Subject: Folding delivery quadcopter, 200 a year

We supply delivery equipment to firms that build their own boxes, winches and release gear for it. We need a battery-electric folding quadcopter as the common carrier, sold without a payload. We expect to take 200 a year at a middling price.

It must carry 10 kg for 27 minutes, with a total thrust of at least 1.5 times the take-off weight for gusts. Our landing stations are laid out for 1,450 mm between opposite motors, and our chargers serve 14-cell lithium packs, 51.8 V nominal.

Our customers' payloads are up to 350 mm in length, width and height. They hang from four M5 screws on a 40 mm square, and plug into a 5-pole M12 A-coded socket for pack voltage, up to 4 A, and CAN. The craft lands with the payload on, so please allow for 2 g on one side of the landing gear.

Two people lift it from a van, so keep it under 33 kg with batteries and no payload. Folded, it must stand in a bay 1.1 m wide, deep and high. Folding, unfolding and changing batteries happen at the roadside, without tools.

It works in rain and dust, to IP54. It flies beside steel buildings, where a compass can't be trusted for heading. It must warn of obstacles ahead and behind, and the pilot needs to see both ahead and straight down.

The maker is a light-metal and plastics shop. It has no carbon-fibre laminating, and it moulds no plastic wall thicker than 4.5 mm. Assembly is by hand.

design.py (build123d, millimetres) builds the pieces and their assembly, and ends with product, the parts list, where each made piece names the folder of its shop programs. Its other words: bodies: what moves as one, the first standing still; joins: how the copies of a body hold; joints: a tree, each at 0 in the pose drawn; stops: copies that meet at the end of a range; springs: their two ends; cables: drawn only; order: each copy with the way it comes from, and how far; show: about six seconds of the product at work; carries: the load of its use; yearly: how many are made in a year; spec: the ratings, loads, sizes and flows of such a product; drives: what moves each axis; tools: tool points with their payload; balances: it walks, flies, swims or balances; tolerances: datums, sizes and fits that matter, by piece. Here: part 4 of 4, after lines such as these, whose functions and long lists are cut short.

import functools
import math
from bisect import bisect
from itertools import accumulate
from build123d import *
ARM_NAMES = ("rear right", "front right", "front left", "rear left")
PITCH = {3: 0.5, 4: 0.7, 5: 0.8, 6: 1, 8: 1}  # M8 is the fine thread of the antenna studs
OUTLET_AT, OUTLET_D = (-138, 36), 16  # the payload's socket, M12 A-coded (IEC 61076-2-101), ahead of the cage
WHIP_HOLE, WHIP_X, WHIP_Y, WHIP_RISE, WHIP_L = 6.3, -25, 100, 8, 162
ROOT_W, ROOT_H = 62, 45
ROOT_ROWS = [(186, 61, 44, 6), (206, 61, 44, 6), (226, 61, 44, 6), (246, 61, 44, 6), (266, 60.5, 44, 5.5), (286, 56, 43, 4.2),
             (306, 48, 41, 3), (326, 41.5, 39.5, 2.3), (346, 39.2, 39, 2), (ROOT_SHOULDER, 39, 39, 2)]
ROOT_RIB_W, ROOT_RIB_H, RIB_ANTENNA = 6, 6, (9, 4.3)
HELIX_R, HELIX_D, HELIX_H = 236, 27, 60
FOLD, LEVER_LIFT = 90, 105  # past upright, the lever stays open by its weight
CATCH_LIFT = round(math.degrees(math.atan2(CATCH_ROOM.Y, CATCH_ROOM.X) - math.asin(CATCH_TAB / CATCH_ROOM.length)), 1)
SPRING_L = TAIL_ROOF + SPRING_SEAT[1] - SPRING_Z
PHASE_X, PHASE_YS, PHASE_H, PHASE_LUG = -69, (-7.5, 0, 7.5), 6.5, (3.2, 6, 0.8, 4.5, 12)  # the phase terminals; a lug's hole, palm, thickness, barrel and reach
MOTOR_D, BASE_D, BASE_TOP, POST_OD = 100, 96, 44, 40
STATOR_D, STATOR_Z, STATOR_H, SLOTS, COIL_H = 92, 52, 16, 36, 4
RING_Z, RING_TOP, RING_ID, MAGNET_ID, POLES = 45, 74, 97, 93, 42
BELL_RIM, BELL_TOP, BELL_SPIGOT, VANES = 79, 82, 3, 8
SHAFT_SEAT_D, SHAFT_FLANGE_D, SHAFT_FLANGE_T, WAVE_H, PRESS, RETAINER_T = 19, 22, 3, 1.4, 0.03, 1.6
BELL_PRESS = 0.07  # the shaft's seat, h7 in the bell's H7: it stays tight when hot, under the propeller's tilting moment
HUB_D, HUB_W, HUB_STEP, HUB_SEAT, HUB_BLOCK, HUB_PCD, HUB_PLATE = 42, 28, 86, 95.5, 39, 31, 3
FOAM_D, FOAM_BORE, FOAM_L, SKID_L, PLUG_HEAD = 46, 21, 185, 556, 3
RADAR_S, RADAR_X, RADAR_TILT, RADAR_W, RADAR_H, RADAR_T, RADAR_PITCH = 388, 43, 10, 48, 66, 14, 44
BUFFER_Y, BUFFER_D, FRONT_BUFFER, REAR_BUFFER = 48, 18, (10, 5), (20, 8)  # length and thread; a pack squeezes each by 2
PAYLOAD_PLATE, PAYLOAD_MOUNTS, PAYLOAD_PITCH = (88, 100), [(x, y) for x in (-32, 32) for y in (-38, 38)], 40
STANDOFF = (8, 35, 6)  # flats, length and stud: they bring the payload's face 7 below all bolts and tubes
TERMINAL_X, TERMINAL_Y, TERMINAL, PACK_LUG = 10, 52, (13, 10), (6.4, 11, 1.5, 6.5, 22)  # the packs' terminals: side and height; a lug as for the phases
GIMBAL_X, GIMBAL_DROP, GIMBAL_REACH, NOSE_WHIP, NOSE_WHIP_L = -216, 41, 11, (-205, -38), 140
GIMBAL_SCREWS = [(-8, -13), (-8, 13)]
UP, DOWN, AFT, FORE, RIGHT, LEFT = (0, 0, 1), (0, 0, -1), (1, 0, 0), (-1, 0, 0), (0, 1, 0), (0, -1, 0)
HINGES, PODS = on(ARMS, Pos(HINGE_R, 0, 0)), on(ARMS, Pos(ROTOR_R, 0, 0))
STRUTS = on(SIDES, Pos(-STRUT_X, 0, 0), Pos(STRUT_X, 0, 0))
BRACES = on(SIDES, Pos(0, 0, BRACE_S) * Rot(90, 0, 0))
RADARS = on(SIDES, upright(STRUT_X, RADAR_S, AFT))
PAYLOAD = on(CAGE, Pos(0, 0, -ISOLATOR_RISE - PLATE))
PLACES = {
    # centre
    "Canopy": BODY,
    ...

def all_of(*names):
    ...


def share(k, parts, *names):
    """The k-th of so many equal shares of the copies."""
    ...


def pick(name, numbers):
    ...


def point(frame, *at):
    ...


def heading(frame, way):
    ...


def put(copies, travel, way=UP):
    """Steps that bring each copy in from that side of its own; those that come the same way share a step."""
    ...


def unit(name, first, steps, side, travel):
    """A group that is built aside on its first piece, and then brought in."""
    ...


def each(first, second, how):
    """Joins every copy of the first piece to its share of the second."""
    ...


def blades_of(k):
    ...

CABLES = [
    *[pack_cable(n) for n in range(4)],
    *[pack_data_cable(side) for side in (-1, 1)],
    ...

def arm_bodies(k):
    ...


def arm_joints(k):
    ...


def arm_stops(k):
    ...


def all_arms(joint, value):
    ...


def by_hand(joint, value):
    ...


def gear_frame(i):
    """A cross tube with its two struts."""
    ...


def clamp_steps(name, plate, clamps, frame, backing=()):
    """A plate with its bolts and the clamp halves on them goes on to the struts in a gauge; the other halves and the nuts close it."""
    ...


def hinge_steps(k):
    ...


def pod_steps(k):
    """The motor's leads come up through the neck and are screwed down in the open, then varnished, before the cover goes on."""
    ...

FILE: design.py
def propeller_steps(k):
    """Two blades are paired by their moment; the finished propeller, like each bell, is trimmed on a balancer to grade G 6.3."""
    of, name = lambda *names: share(k, 4, *names), ARM_NAMES[k]
    blades = [step for i, copy in enumerate(blades_of(k))
              for step in unit(f"{name} bushed blade {i + 1}", [of("Blade tang")[i]], put([copy], 10) + put([of("Blade bush")[i]], 10), UP, 15)]
    return unit(f"{name} propeller", of("Propeller hub"), [*put(of("Blade washer")[::2], 15, DOWN), *blades, *put(of("Blade washer")[1::2], 5), *put(of("Blade shim"), 5),
                                                           *put(of("Disc spring")[::2], 5, DOWN), *put(of("Disc spring")[1::2], 5), *put(of("Hub plate"), 5),
                                                           *put(of("Blade bolt, thread lock"), 35)], UP, 10) + put(of("Hub screw, thread lock"), 45)


ORDER = [
    *gear_frame(0), *put(all_of("Skid"), 400, (0, 0, 1)), *gear_frame(1),
    *put(all_of("Tee bolt")[:8:2], 40), *put(all_of("Tee nut")[:8:2], 10), *put(all_of("Skid sleeve"), FOAM_L + 5), *put(all_of("Skid plug"), 15),
    *[step for j, side in enumerate(("left", "right")) for step in (
        *clamp_steps(f"{side} brace", f"Brace plate-{2 * j + 1}", range(4 * j, 4 * j + 4), BRACES[j], [f"Brace plate-{2 * j + 2}"]),
        *clamp_steps(f"{side} radar mount", f"Radar bracket-{j + 1}", (8 + 2 * j, 9 + 2 * j), RADARS[j]))],
    *put(all_of("Radar grommet"), 8), *put(all_of("Obstacle radar"), 20), *put(all_of("Radar screw, nylon patch"), 10), *put(all_of("Tube clamp")[24::2], 15),
    *unit("cage", all_of("Cage tray"), [*put(all_of("Front nut", "Gate nut"), 5), *put(all_of("Cage front"), 22, DOWN), *put(all_of("Front screw, thread lock"), 10),
                                        *put(all_of("Front buffer"), 10), *put(all_of("Front buffer screw, thread lock"), 10)], AFT, 220),
    *put(all_of("Clamp bolt")[24:], 45), *[step for n in range(24, 36, 2) for step in put(pick("Tube clamp", [n + 1]), 25) + put(pick("Clamp nut", [n, n + 1]), 12)],
    *unit("payload mount", all_of("Payload plate"), [*put(all_of("Payload nut"), 5), *put(all_of("Payload standoff"), 10), *put(all_of("Payload isolator")[::2], 22, RIGHT),
                                                     *put(all_of("Payload isolator")[1::2], 22, LEFT)], DOWN, 40),
    *put(all_of("Isolator bolt"), 30), *put(all_of("Safety washer"), 10), *put(all_of("Isolator nut"), 10),
    *[{"put": [copy], "from": heading(strut, UP), "travel": 25} for copy, strut in zip(all_of("Leg gaiter"), STRUTS)],
    *unit("centre", all_of("Lower plate"), [
        *put(all_of("Keel nut"), 5), *put(all_of("Arm root", "Spacer post"), 20), *put(all_of("Root pin"), 55), *put(all_of("Keel screw, thread lock"), 14),
        *put(all_of("Root collar"), 245), *put(all_of("Board spacer"), 10, DOWN),
        *unit("board", all_of("Distribution board"), put(all_of("Arm socket", "Avionics socket", "Payload feed socket", "Pack terminal"), 10), UP, 50),
        *put(all_of("Board screw, thread lock"), 19), *put(all_of("Arm plug", "Avionics plug", "Payload feed plug"), 9, AFT), *put(all_of("Belly spacer"), 5),
        *unit("belly", all_of("Belly shell"), [*put(all_of("Grommet", "Nose grommet"), 8), *put(all_of("Rod antenna"), 10), *put(all_of("Antenna nut")[:2], 8),
                                               *put(all_of("Payload socket"), 20), *put(all_of("Payload socket nut"), 16), {"put": all_of("Rim seal"), "in_place": "wound"}], DOWN, 15),
        *unit("camera", all_of("Camera bracket"), [*put(all_of("Nose antenna"), 10), *put(all_of("Antenna nut")[2:], 8), *put(all_of("Gimbal base", "Gimbal camera"), 10, DOWN),
                                                   *put(all_of("Gimbal screw, thread lock"), 10)], DOWN, 25),
        *put(all_of("Belly screw, nylon patch", "Bracket screw, nylon patch"), 24), *put(all_of("Pack lug"), 15), *put(all_of("Terminal screw"), 15)], UP, 60),
    *put(all_of("Socket screw, thread lock"), 50), *unit("deck", all_of("Upper plate"), put(all_of("Tray isolator", "Mast nut", "Mast grommet"), 8), UP, 10),
    *put(all_of("Deck screw, thread lock"), 12), *put(all_of("Controller tray"), 10), *put(all_of("Flight controller"), 10),
    *put(all_of("Power module", "Bus hub", "Radio", "Heading receiver", "Mast post"), 10), *put(all_of("Mast screw, thread lock"), 10),
    *put(all_of("Mast boot"), 50), *put(all_of("Heading antenna", "Blanking plug"), 10),
    *[step for k in range(4) for step in hinge_steps(k)], *put(all_of("Pinch screw, thread lock"), 25), *put(all_of("Sleeve rivet"), 10),
    *[step for k in range(4) for step in pod_steps(k)],
    *put(all_of("Canopy"), 160), *put(all_of("Canopy screw, nylon patch"), 10),
    *unit("mast head", all_of("Mast cup"), [*put(all_of("Mast rod"), 15, DOWN), *put(all_of("Lead sleeve"), 18), *put(all_of("Satellite antenna"), 5)], UP, 25),
    *put(all_of("Mast set screw, thread lock"), 8),
    *[step for k in range(4) for step in propeller_steps(k)],
    *put(all_of("Battery pack"), 260, AFT), {"put": all_of("Pack strap"), "in_place": "tied"}, *put(all_of("Pack plug"), 15, AFT),
    *unit("gate", all_of("Cage gate"), [*put(all_of("Pack buffer"), 10), *put(all_of("Buffer screw, thread lock"), 10)], AFT, 45), *put(all_of("Gate thumb screw"), 12),
]


# ================================================================ the product
def made(material, finish, *names, **more):
    return {name: {"folder": name.lower().replace(" ", "_"), "material": material, "finish": finish, **more} for name in names}


def standard(code, *names):
    return {name: {"bought": code, "finish": FASTENER} for name in names}


def bought(what, material, finish, grams, *names, **more):
    return {name: {"bought": what, "material": material, "finish": finish, "grams": grams, **more} for name in names}


def thread(male, d, start, end, pitch=None):
    return {"male": male, "d": d, "pitch": pitch or PITCH[d], "from": list(start), "to": list(end)}


BLACK, GREY, PLASTIC = "#202124 anodised aluminium", "#3a3b3e anodised aluminium", "#232427 plastic"
PAINTED, FASTENER = "#202124 paint", "black zinc flake"
MOTOR = f"wound stator {STATOR_D} x {STATOR_H}, {SLOTS} slots, for a sensorless brushless outrunner motor, 100 KV, 52 V, 60 A lasting and 80 A peak"
TOP_RPM, TOP_THRUST = 3650, 165
PLUGGED = ("Arm", "Avionics", "Payload feed")
GIMBAL_UNIT = "camera with one-axis gimbal, brushless motor, driver and encoder, 12 V 4 W"

product = {
    "name": "Quadcopter payload delivery drone",
    "yearly": 200,
    "balances": True,
    "pieces": {
        **made("ASA", "#333437 plastic", "Canopy", "Belly shell"),
        **made("aluminium 5052-H32", BLACK, "Lower plate", "Cage tray", "Cage front", "Cage gate", "Radar bracket"),
        **made("aluminium 6061-T6", BLACK, "Upper plate", "Controller tray", "Payload plate", "Camera bracket", "Pod foot", "Hub plate", "Spacer post", "Arm tube",
               "Leg socket", "Inner hinge", "Outer hinge", "Safety catch", "Pod housing", "Pod clamp", "Motor base", "Motor bell", "Mast post", "Mast rod"),
        **made("aluminium 7075-T6", BLACK, "Strut", "Skid", "Cross tube", "Latch lever", "Propeller hub"),
        **made("aluminium 6061-T6", "#a9aaab anodised aluminium", "Mast cup"),
        **made("aluminium 6061-T6", GREY, "Brace plate"),
        **made("aluminium A356", PAINTED, "Arm root", threads=[thread(False, 8, (HELIX_R, 0, ROOT_ROWS[0][2] / 2), (HELIX_R, 0, ROOT_H / 2 - RIB_ANTENNA[1]))]),
        **made("stainless steel 303", "stainless steel", "Motor shaft", "Bearing spacer", "Latch pin"),
        **made("stainless steel 420", "stainless steel", "Hinge pin"),
        **made("stainless steel 304", "stainless steel", "Catch spring"),
        **made("PA6-GF30", "#3a3b3e plastic", "Clockwise blade", "Anticlockwise blade"),
        **made("aluminium 6061-T6", "aluminium", "Blade tang"),
        **made("PA6-GF30", PLASTIC, "Skid tee", "Cross tee", "Cross tee back", "Tube clamp", "Capacitor cover"),
        **made("PC", "#1e8a28 plastic", "Light cap"),
        **made("rubber EPDM", "black rubber", "Root collar", "Mast boot"),
        **made("foam", "#1c1c1e plastic", "Skid sleeve", "Leg gaiter", "Root bung", "Leg bung"),
        **made("FR4", "green plastic", "Distribution board", "Light board"),
        **standard("ISO7380 M3x5", "Cover screw, nylon patch"),
        **standard("ISO7380 M3x6", "Foot screw, thread lock", "Radar screw, nylon patch", "Front screw, thread lock", "Gimbal screw, thread lock"),
        **standard("ISO7380 M3x8", "Canopy screw, nylon patch", "Mast screw, thread lock"),
        **standard("ISO7380 M3x10", "Light screw, nylon patch", "Pod key screw, thread lock"),
        **standard("ISO7380 M3x16", "Belly screw, nylon patch", "Board screw, thread lock", "Pod screw, thread lock"),
        **standard("ISO7380 M3x20", "Bracket screw, nylon patch"),
        **standard("ISO7380 M3x35", "Tee bolt"),
        **standard("ISO4762 M3x40", "Clamp bolt"),
        **standard("ISO7380 M4x6", "Front buffer screw, thread lock"),
        **standard("ISO7380 M4x8", "Deck screw, thread lock", "Buffer screw, thread lock"),
        **standard("ISO7380 M4x10", "Keel screw, thread lock"),
        **standard("ISO7380 M4x25", "Isolator bolt"),
        **standard("ISO7380 M6x10", "Retainer screw, thread lock"),
        **standard("ISO4762 M3x20", "Pinch screw, thread lock"),
        **standard("ISO4762 M4x10", "Socket screw, thread lock"),
        **standard("ISO4762 M4x30", "Motor screw, thread lock"),
        **standard("ISO4762 M4x35", "Socket bolt"),
        **standard("ISO4762 M4x40", "Hub screw, thread lock"),
        **standard("ISO4026 M3x3", "Latch set screw, thread lock"),
        **standard("ISO10511 M3", "Tee nut", "Clamp nut"),
        **standard("ISO10511 M4", "Socket nut", "Isolator nut"),
        **standard("CLINCH M3", "Front nut", "Keel nut", "Mast nut"),
        **standard("CLINCH M4", "Gate nut"),
        **standard("CLINCH M5", "Payload nut"),
        **standard("ISO2338 3x24", "Catch pin"),
        **standard("DIN6799 5", "Pin clip"),
        **standard("BEARING 6902", "Bearing outer ring", "Bearing inner ring"),
        **bought("shoulder screw 8 x 20, M6, ISO 7379, 12.9", "alloy steel 12.9", FASTENER, 15.1, "Blade bolt, thread lock", threads=[thread(True, 6, (0, 0, -2.6), (0, 0, -11))]),
        **bought("cone-point set screw ISO 4027 M3 x 4", "alloy steel", FASTENER, 0.15, "Mast set screw, thread lock", threads=[thread(True, 3, (0, 0, 0.5), (0, 0, 3.4))]),
        **bought("button head screw M3 x 6 with captive spring washer", "mild steel", "zinc steel", 0.6, "Phase screw", threads=[thread(True, 3, (0, 0, 0), (0, 0, -5.5))]),
        **bought("button head screw M6 x 10 with captive spring washer", "mild steel", "zinc steel", 4, "Terminal screw", threads=[thread(True, 6, (0, 0, 0), (0, 0, -9))]),
        **bought("slotted spring pin ISO 8752 4 x 50", "spring steel", FASTENER, 3, "Root pin"),
        **bought("hexagon standoff M5 x 35, male and female, 8 across flats", "aluminium", BLACK, 5, "Payload standoff",
                 threads=[thread(True, 5, (0, 0, 0), (0, 0, -STANDOFF[2])), thread(False, 5, (0, 0, STANDOFF[1]), (0, 0, STANDOFF[1] - 10))]),
        **bought("knurled thumb screw M4 x 8, low, head 16 x 3.5, with captive spring washer", "mild steel", FASTENER, 6, "Gate thumb screw",
                 threads=[thread(True, 4, (0, 0, 0), (0, 0, -7.2))]),
        **bought("thin panel nut M6x0.75, hexagon 8, 2 thick, brass", "brass", "nickel", 0.52, "Antenna nut", threads=[thread(False, 6, (0, 0, 0), (0, 0, 2), 0.75)]),
        **bought("thin panel nut M16x1.5, hexagon 19, 3 thick, brass", "brass", "nickel", 2.8, "Payload socket nut", threads=[thread(False, OUTLET_D, (0, 0, 0), (0, 0, 3), 1.5)]),
        **bought("flanged plain bush 6 x 8 x 6, flange 12, plastic", "filled pa6 with solid lubricant", "dark grey plastic", 0.28, "Hinge bush"),
        **bought("wrapped composite bush 8 x 10 x 8", "mild steel strip with sintered bronze and PTFE lining", "tin-plated steel", 1.7, "Blade bush"),
        **bought("plain thrust washer 8.2 x 18 x 1, acetal", "acetal (POM)", "black plastic", 0.28, "Blade washer"),
        **bought("shim ring DIN 988 8 x 14 x 0.5", "stainless steel", "stainless steel", 0.41, "Blade shim"),
        **bought("disc spring DIN 2093 C, 16 x 8.2 x 0.4, 154 N", "spring steel", FASTENER, 0.47, "Disc spring", flexible=True),
        **bought("blind rivet 3.2 x 8, dome, aluminium, grip 3.5 to 5", "aluminium AlMg3.5", "aluminium", 0.41, "Sleeve rivet", set=True),
        **bought("large or penny washer ISO7093 M4, 12 x 1, zinc steel", "mild steel", "zinc steel", 0.77, "Safety washer"),
        **bought("wave spring washer for a 28 mm bearing seat, 27.6 x 23 x 0.3, 40 N", "spring steel", "bright steel", 0.43, "Wave washer", flexible=True),
        **bought("large or penny washer ISO7093 M6, 18 x 1.6, zinc steel", "mild steel", "zinc steel", 2.79, "Retainer washer"),
        **bought("round spacer M3 x 8, bore 3.2, outside 6, nylon", "nylon", PLASTIC, 0.19, "Belly spacer"),
        **bought("round spacer M3 x 6, bore 3.2, outside 6, nylon", "nylon", PLASTIC, 0.14, "Board spacer"),
        **bought("blind rubber grommet for a 25 mm hole, 25 x 19, 2 mm panel, with a skin to pierce", "rubber", "black rubber", 3.2, "Grommet", "Nose grommet", flexible=True),
        **bought("closed-cell EPDM foam tape 4 x 1.5, self-adhesive", "foam", "black rubber", 1.2, "Rim seal", flexible=True),
        **bought("webbing strap 15 x 750 with cam buckle", "polyester webbing", PLASTIC, 18, "Pack strap", flexible=True),
        **bought("rubber grommet for a 12 mm hole, 12 x 8, 2 mm panel", "rubber", "black rubber", 0.95, "Radar grommet", "Mast grommet", flexible=True),
        **bought("rubber cable sleeve 2.5 x 7.3 x 8", "rubber", "black rubber", 0.35, "Lead sleeve", flexible=True),
        **bought("tube end plug for tube dia. 22 x 1-2", "polyethylene", PLASTIC, 1.8, "Skid plug", flexible=True),
        **bought("slotted grub plug M8 x 1 x 5, nylon", "nylon", PLASTIC, 0.5, "Blanking plug", threads=[thread(True, 8, (0, 0, 0), (0, 0, -5))]),
        **bought("rubber isolator 16 x 16 on a steel sleeve, for M4 and a 10 mm hole", "rubber", "black rubber", 5, "Payload isolator"),
        **bought("hollow silicone damper ball 12 x 10 for 7 mm holes, 0.8 N/mm", "silicone", "black rubber", 0.6, "Tray isolator", flexible=True),
        **bought("conical rubber buffer 18 x 10, tapped M4", "rubber", "black rubber", 4, "Front buffer", threads=[thread(False, 4, (0, 0, 0), (0, 0, FRONT_BUFFER[1]))]),
        **bought("conical rubber buffer 18 x 20, tapped M4", "rubber", "black rubber", 7, "Pack buffer", threads=[thread(False, 4, (0, 0, 0), (0, 0, REAR_BUFFER[1]))]),
        **bought(MOTOR, "electrical steel", "dark grey paint", 340, "Stator core"),
        **bought(MOTOR, "copper", "copper", 165, "Stator winding"),
        **bought(f"magnet ring for a brushless outrunner motor, steel, {MOTOR_D} mm, {POLES} NdFeB poles", "steel", PAINTED, 165, "Magnet ring"),
        **bought("potted brushless speed controller, 14S 80 A, with screw terminals for the phases and a 5 V light outlet", "epoxy", PLASTIC, 110, "Speed controller",
                 threads=[thread(False, 3, (PHASE_X, y, PHASE_H), (PHASE_X, y, 1)) for y in PHASE_YS]),
        **bought("tubular cable lug 4 mm2, M3", "copper", "tin-plated copper", 1.2, "Phase lug"),
        **bought("lithium battery pack 14S, 51.8 V 30 Ah, with protection, 150 A fuse, thermistor, CAN current gauge and a switch with 5.6 ohm precharge for parallel use", "PC-ABS", "#18181a plastic", 6300, "Battery pack"),
        **bought("latching battery plug, 2 shrouded poles of 150 A and 2 signal pins", "nylon", PLASTIC, 40, "Pack plug"),
        **bought("press-fit board terminal M6, 25 pins, 250 A", "brass", "tin-plated brass", 13, "Pack terminal", threads=[thread(False, 6, (0, 0, TERMINAL[1]), (0, 0, 1))]),
        **bought("tubular cable lug 10 mm2, M6", "copper", "tin-plated copper", 4, "Pack lug"),
        **bought("AMASS XT90PW board socket, 30 A lasting and 90 A peak", "nylon", "yellow plastic", 9, "Arm socket"),
        **bought("AMASS XT90 lead plug, 45 A lasting and 90 A peak", "nylon", "yellow plastic", 8, "Arm plug"),
        **bought("AMASS XT30PW board socket, 15 A", "nylon", "yellow plastic", 1.5, "Avionics socket", "Payload feed socket"),
        **bought("AMASS XT30 lead plug, 15 A", "nylon", "yellow plastic", 1, "Avionics plug", "Payload feed plug"),
        **bought("M12 A-coded panel socket, 5 poles, 60 V 4 A, with O-ring and sealing cap", "brass", "nickel", 21, "Payload socket",
                 threads=[thread(True, OUTLET_D, (0, 0, 0), (0, 0, -10), 1.5)]),
        **bought("flight controller with gyroscopes, accelerometers and barometer, 5 V 5 W", "aluminium", GREY, 95, "Flight controller"),
        **bought("power module, 100 V in, 5 V 5 A and 12 V 5 A out", "aluminium", GREY, 40, "Power module"),
        **bought("CAN bus hub, 12 V 1 W", "PC-ABS", PLASTIC, 35, "Bus hub"),
        **bought("control and video radio with fan, 12 V 12 W", "aluminium", GREY, 100, "Radio"),
        **bought("two-antenna heading receiver, 5 V 2 W", "aluminium", GREY, 30, "Heading receiver"),
        **bought("satellite antenna with receiver and compass, 5 V 1 W", "ASA", "#d8d8d4 plastic", 25, "Satellite antenna"),
        **bought("helix satellite antenna 27 x 60, stud M8 x 1", "ASA", PLASTIC, 20, "Heading antenna", threads=[thread(True, 8, (0, 0, 0), (0, 0, -5))]),
        **bought(f"angled rod antenna 2.4 GHz, {WHIP_L} long, bush M6 x 0.75", "ASA", PLASTIC, 16, "Rod antenna", threads=[thread(True, 6, (0, 0, 0), (0, 0, -7), 0.75)]),
        **bought(f"angled rod antenna 2.4 GHz, {NOSE_WHIP_L} long, bush M6 x 0.75", "ASA", PLASTIC, 14, "Nose antenna", threads=[thread(True, 6, (0, 0, 0), (0, 0, -7), 0.75)]),
        **bought("obstacle radar 24 GHz, 12 V 2 W", "ASA", PLASTIC, 70, "Obstacle radar",
                 threads=[thread(False, 3, (x, side * RADAR_W / 2, 0), (x, side * (RADAR_W / 2 - 6), 0)) for x in (-RADAR_PITCH / 2, RADAR_PITCH / 2) for side in (-1, 1)]),
        **bought(GIMBAL_UNIT, "aluminium", BLACK, 55, "Gimbal base", threads=[thread(False, 3, (x, y, 0), (x, y, -6)) for x, y in GIMBAL_SCREWS]),
        **bought(GIMBAL_UNIT, "aluminium", BLACK, 25, "Gimbal camera"),
    },
    "bodies": {"frame": all_of("Lower plate"), **{name: copies for k in range(4) for name, copies in arm_bodies(k).items()}, "camera": all_of("Gimbal camera")},
    "joins": [
        *each("Hinge bush", "Outer hinge", "press"), *each("Root pin", "Arm root", "press"), *each("Catch pin", "Latch lever", "press"), *each("Pin clip", "Hinge pin", "snap"),
        *each("Inner hinge", "Arm root", "clamp"), *each("Outer hinge", "Arm tube", "clamp"), *each("Pod clamp", "Arm tube", "clamp"),
        *each("Bearing outer ring", "Motor base", "press")[::2], *each("Motor shaft", "Motor bell", "press"),

        *each("Stator core", "Motor base", "glue"), *each("Magnet ring", "Motor bell", "glue"), *each("Speed controller", "Pod housing", "glue"), *each("Light board", "Light cap", "glue"),
        *[[copy, inside, how] for k in range(4) for name, how in (("Blade tang", "overmould"), ("Blade bush", "press"))
          for inside, copy in zip(share(k, 4, name), blades_of(k))],
        *each("Blade bush", "Blade tang", "press"),
        *each("Skid plug", "Skid", "press"), *each("Lead sleeve", "Mast rod", "press"), *each("Mast rod", "Mast cup", "glue"), *each("Satellite antenna", "Mast cup", "glue"),
        *each("Grommet", "Belly shell", "snap"), *each("Nose grommet", "Belly shell", "snap"), *each("Radar grommet", "Radar bracket", "snap"), *each("Mast grommet", "Upper plate", "snap"),
        *each("Payload isolator", "Payload plate", "snap"), *each("Tray isolator", "Controller tray", "snap"), *each("Tray isolator", "Upper plate", "snap"),
        *each("Rim seal", "Belly shell", "glue"), *each("Pack strap", "Battery pack", "tie"),
        *[join for name in PLUGGED for join in each(f"{name} socket", "Distribution board", "solder")], *each("Pack terminal", "Distribution board", "press"),
        # rubber and foam that are stretched on or squeezed in
        *each("Root collar", "Arm root", "press"), *each("Mast boot", "Mast post", "press"), *each("Skid sleeve", "Skid", "press"),
        *each("Root bung", "Arm root", "press"), *each("Leg bung", "Leg socket", "press"), *each("Leg gaiter", "Leg socket", "press"),
        # blind rivets, whose bulbs are drawn up behind the wall by their mandrels
        *[[rivet, wall, "stake"] for k in range(4) for rivet, wall in zip(share(k, 4, "Sleeve rivet"), (f"Arm root-{k + 1}", f"Arm tube-{k + 1}"))],
        # self-clinching nuts: no interference, the sheet flows into the groove of their shanks
        *each("Front nut", "Cage tray", "press"), *each("Gate nut", "Cage tray", "press"), *each("Payload nut", "Payload plate", "press"),
        *each("Keel nut", "Lower plate", "press"), *each("Mast nut", "Upper plate", "press"),
        # plugs that their sprung contacts hold, and a hand pulls
        *[join for name in PLUGGED for join in each(f"{name} plug", f"{name} socket", "press")], *each("Pack plug", "Battery pack", "press"),
        # units on double-sided foam tape, which is cut through to change them
        *each("Flight controller", "Controller tray", "glue"), *[join for name in ("Power module", "Bus hub", "Radio", "Heading receiver") for join in each(name, "Upper plate", "glue")],
    ],
    "joints": [*[joint for k in range(4) for joint in arm_joints(k)],
               {"name": "camera tilt", "type": "hinge", "on": "frame", "moves": "camera", "at": point(PLACES["Gimbal camera"][0], 0, 0, 0), "axis": list(LEFT), "range": [-30, 90]}],
    "stops": [stop for k in range(4) for stop in arm_stops(k)],
    "springs": [{"copy": f"Catch spring-{k + 1}", "from": [f"{name} catch", point(PLACES["Catch spring"][k], 0, 0, 0)], "to": [f"{name} lever", point(PLACES["Catch spring"][k], 0, 0, SPRING_L)]}
                for k, name in enumerate(ARM_NAMES)],
    "drives": [*[{"joint": f"{name} rotor", "by": [f"Stator core-{k + 1}", f"Magnet ring-{k + 1}"], "rated": 4.5, "peak": 7.5, "speed": 6 * TOP_RPM} for k, name in enumerate(ARM_NAMES)],
               {"joint": "camera tilt", "by": ["Gimbal base-1", "Gimbal camera-1"], "rated": 0.01, "peak": 0.03, "speed": 120}],
    "tools": [{"on": "Payload plate-1", "at": point(PAYLOAD[0], 0, 0, -STANDOFF[1]), "payload_kg": 10}],
    "carries": [{"on": ["Payload plate-1"], "newtons": 100}],
    "tolerances": {name: {"features": [{"at": [d / 2, 0, (RING_TOP + BELL_TOP) / 2], "size": band, "ra": 0.8}]}
                   for name, d, band in (("Motor shaft", SHAFT_SEAT_D + BELL_PRESS, "h7"), ("Motor bell", SHAFT_SEAT_D, "H7"))},
    "cables": CABLES,
    "order": ORDER,
    "show": [
        {"light": True, "seconds": 0.3},
        {"move": by_hand("rotor", 3 * 360) | {"camera tilt": 75}, "seconds": 1.6, "steady": True},
        {"move": by_hand("rotor", 5 * 360) | {"camera tilt": 0}, "seconds": 1.1, "steady": True},
        {"move": all_arms("catch", CATCH_LIFT), "seconds": 0.2},
        {"move": all_arms("lever", LEVER_LIFT), "seconds": 0.5},
        {"move": by_hand("blade 1", 80) | by_hand("blade 2", -80), "seconds": 0.8},
        {"move": all_arms("fold", FOLD), "seconds": 1.5},
    ],
    "spec": {"grams": 25600, "volts": 51.8, "run_hours": 0.45, "ip": 54, "rpm": TOP_RPM,
             # a rotor's full thrust, and the payload at 2 g
             "loads": [{"on": "Propeller hub-1", "newtons": TOP_THRUST, "way": list(UP), "at": point(PODS[0], 0, 0, HUB_SEAT)},
                       {"on": "Payload plate-1", "newtons": 200, "way": list(DOWN), "at": point(PAYLOAD[0], PAYLOAD_PITCH / 2, 0, 0)}]},
}
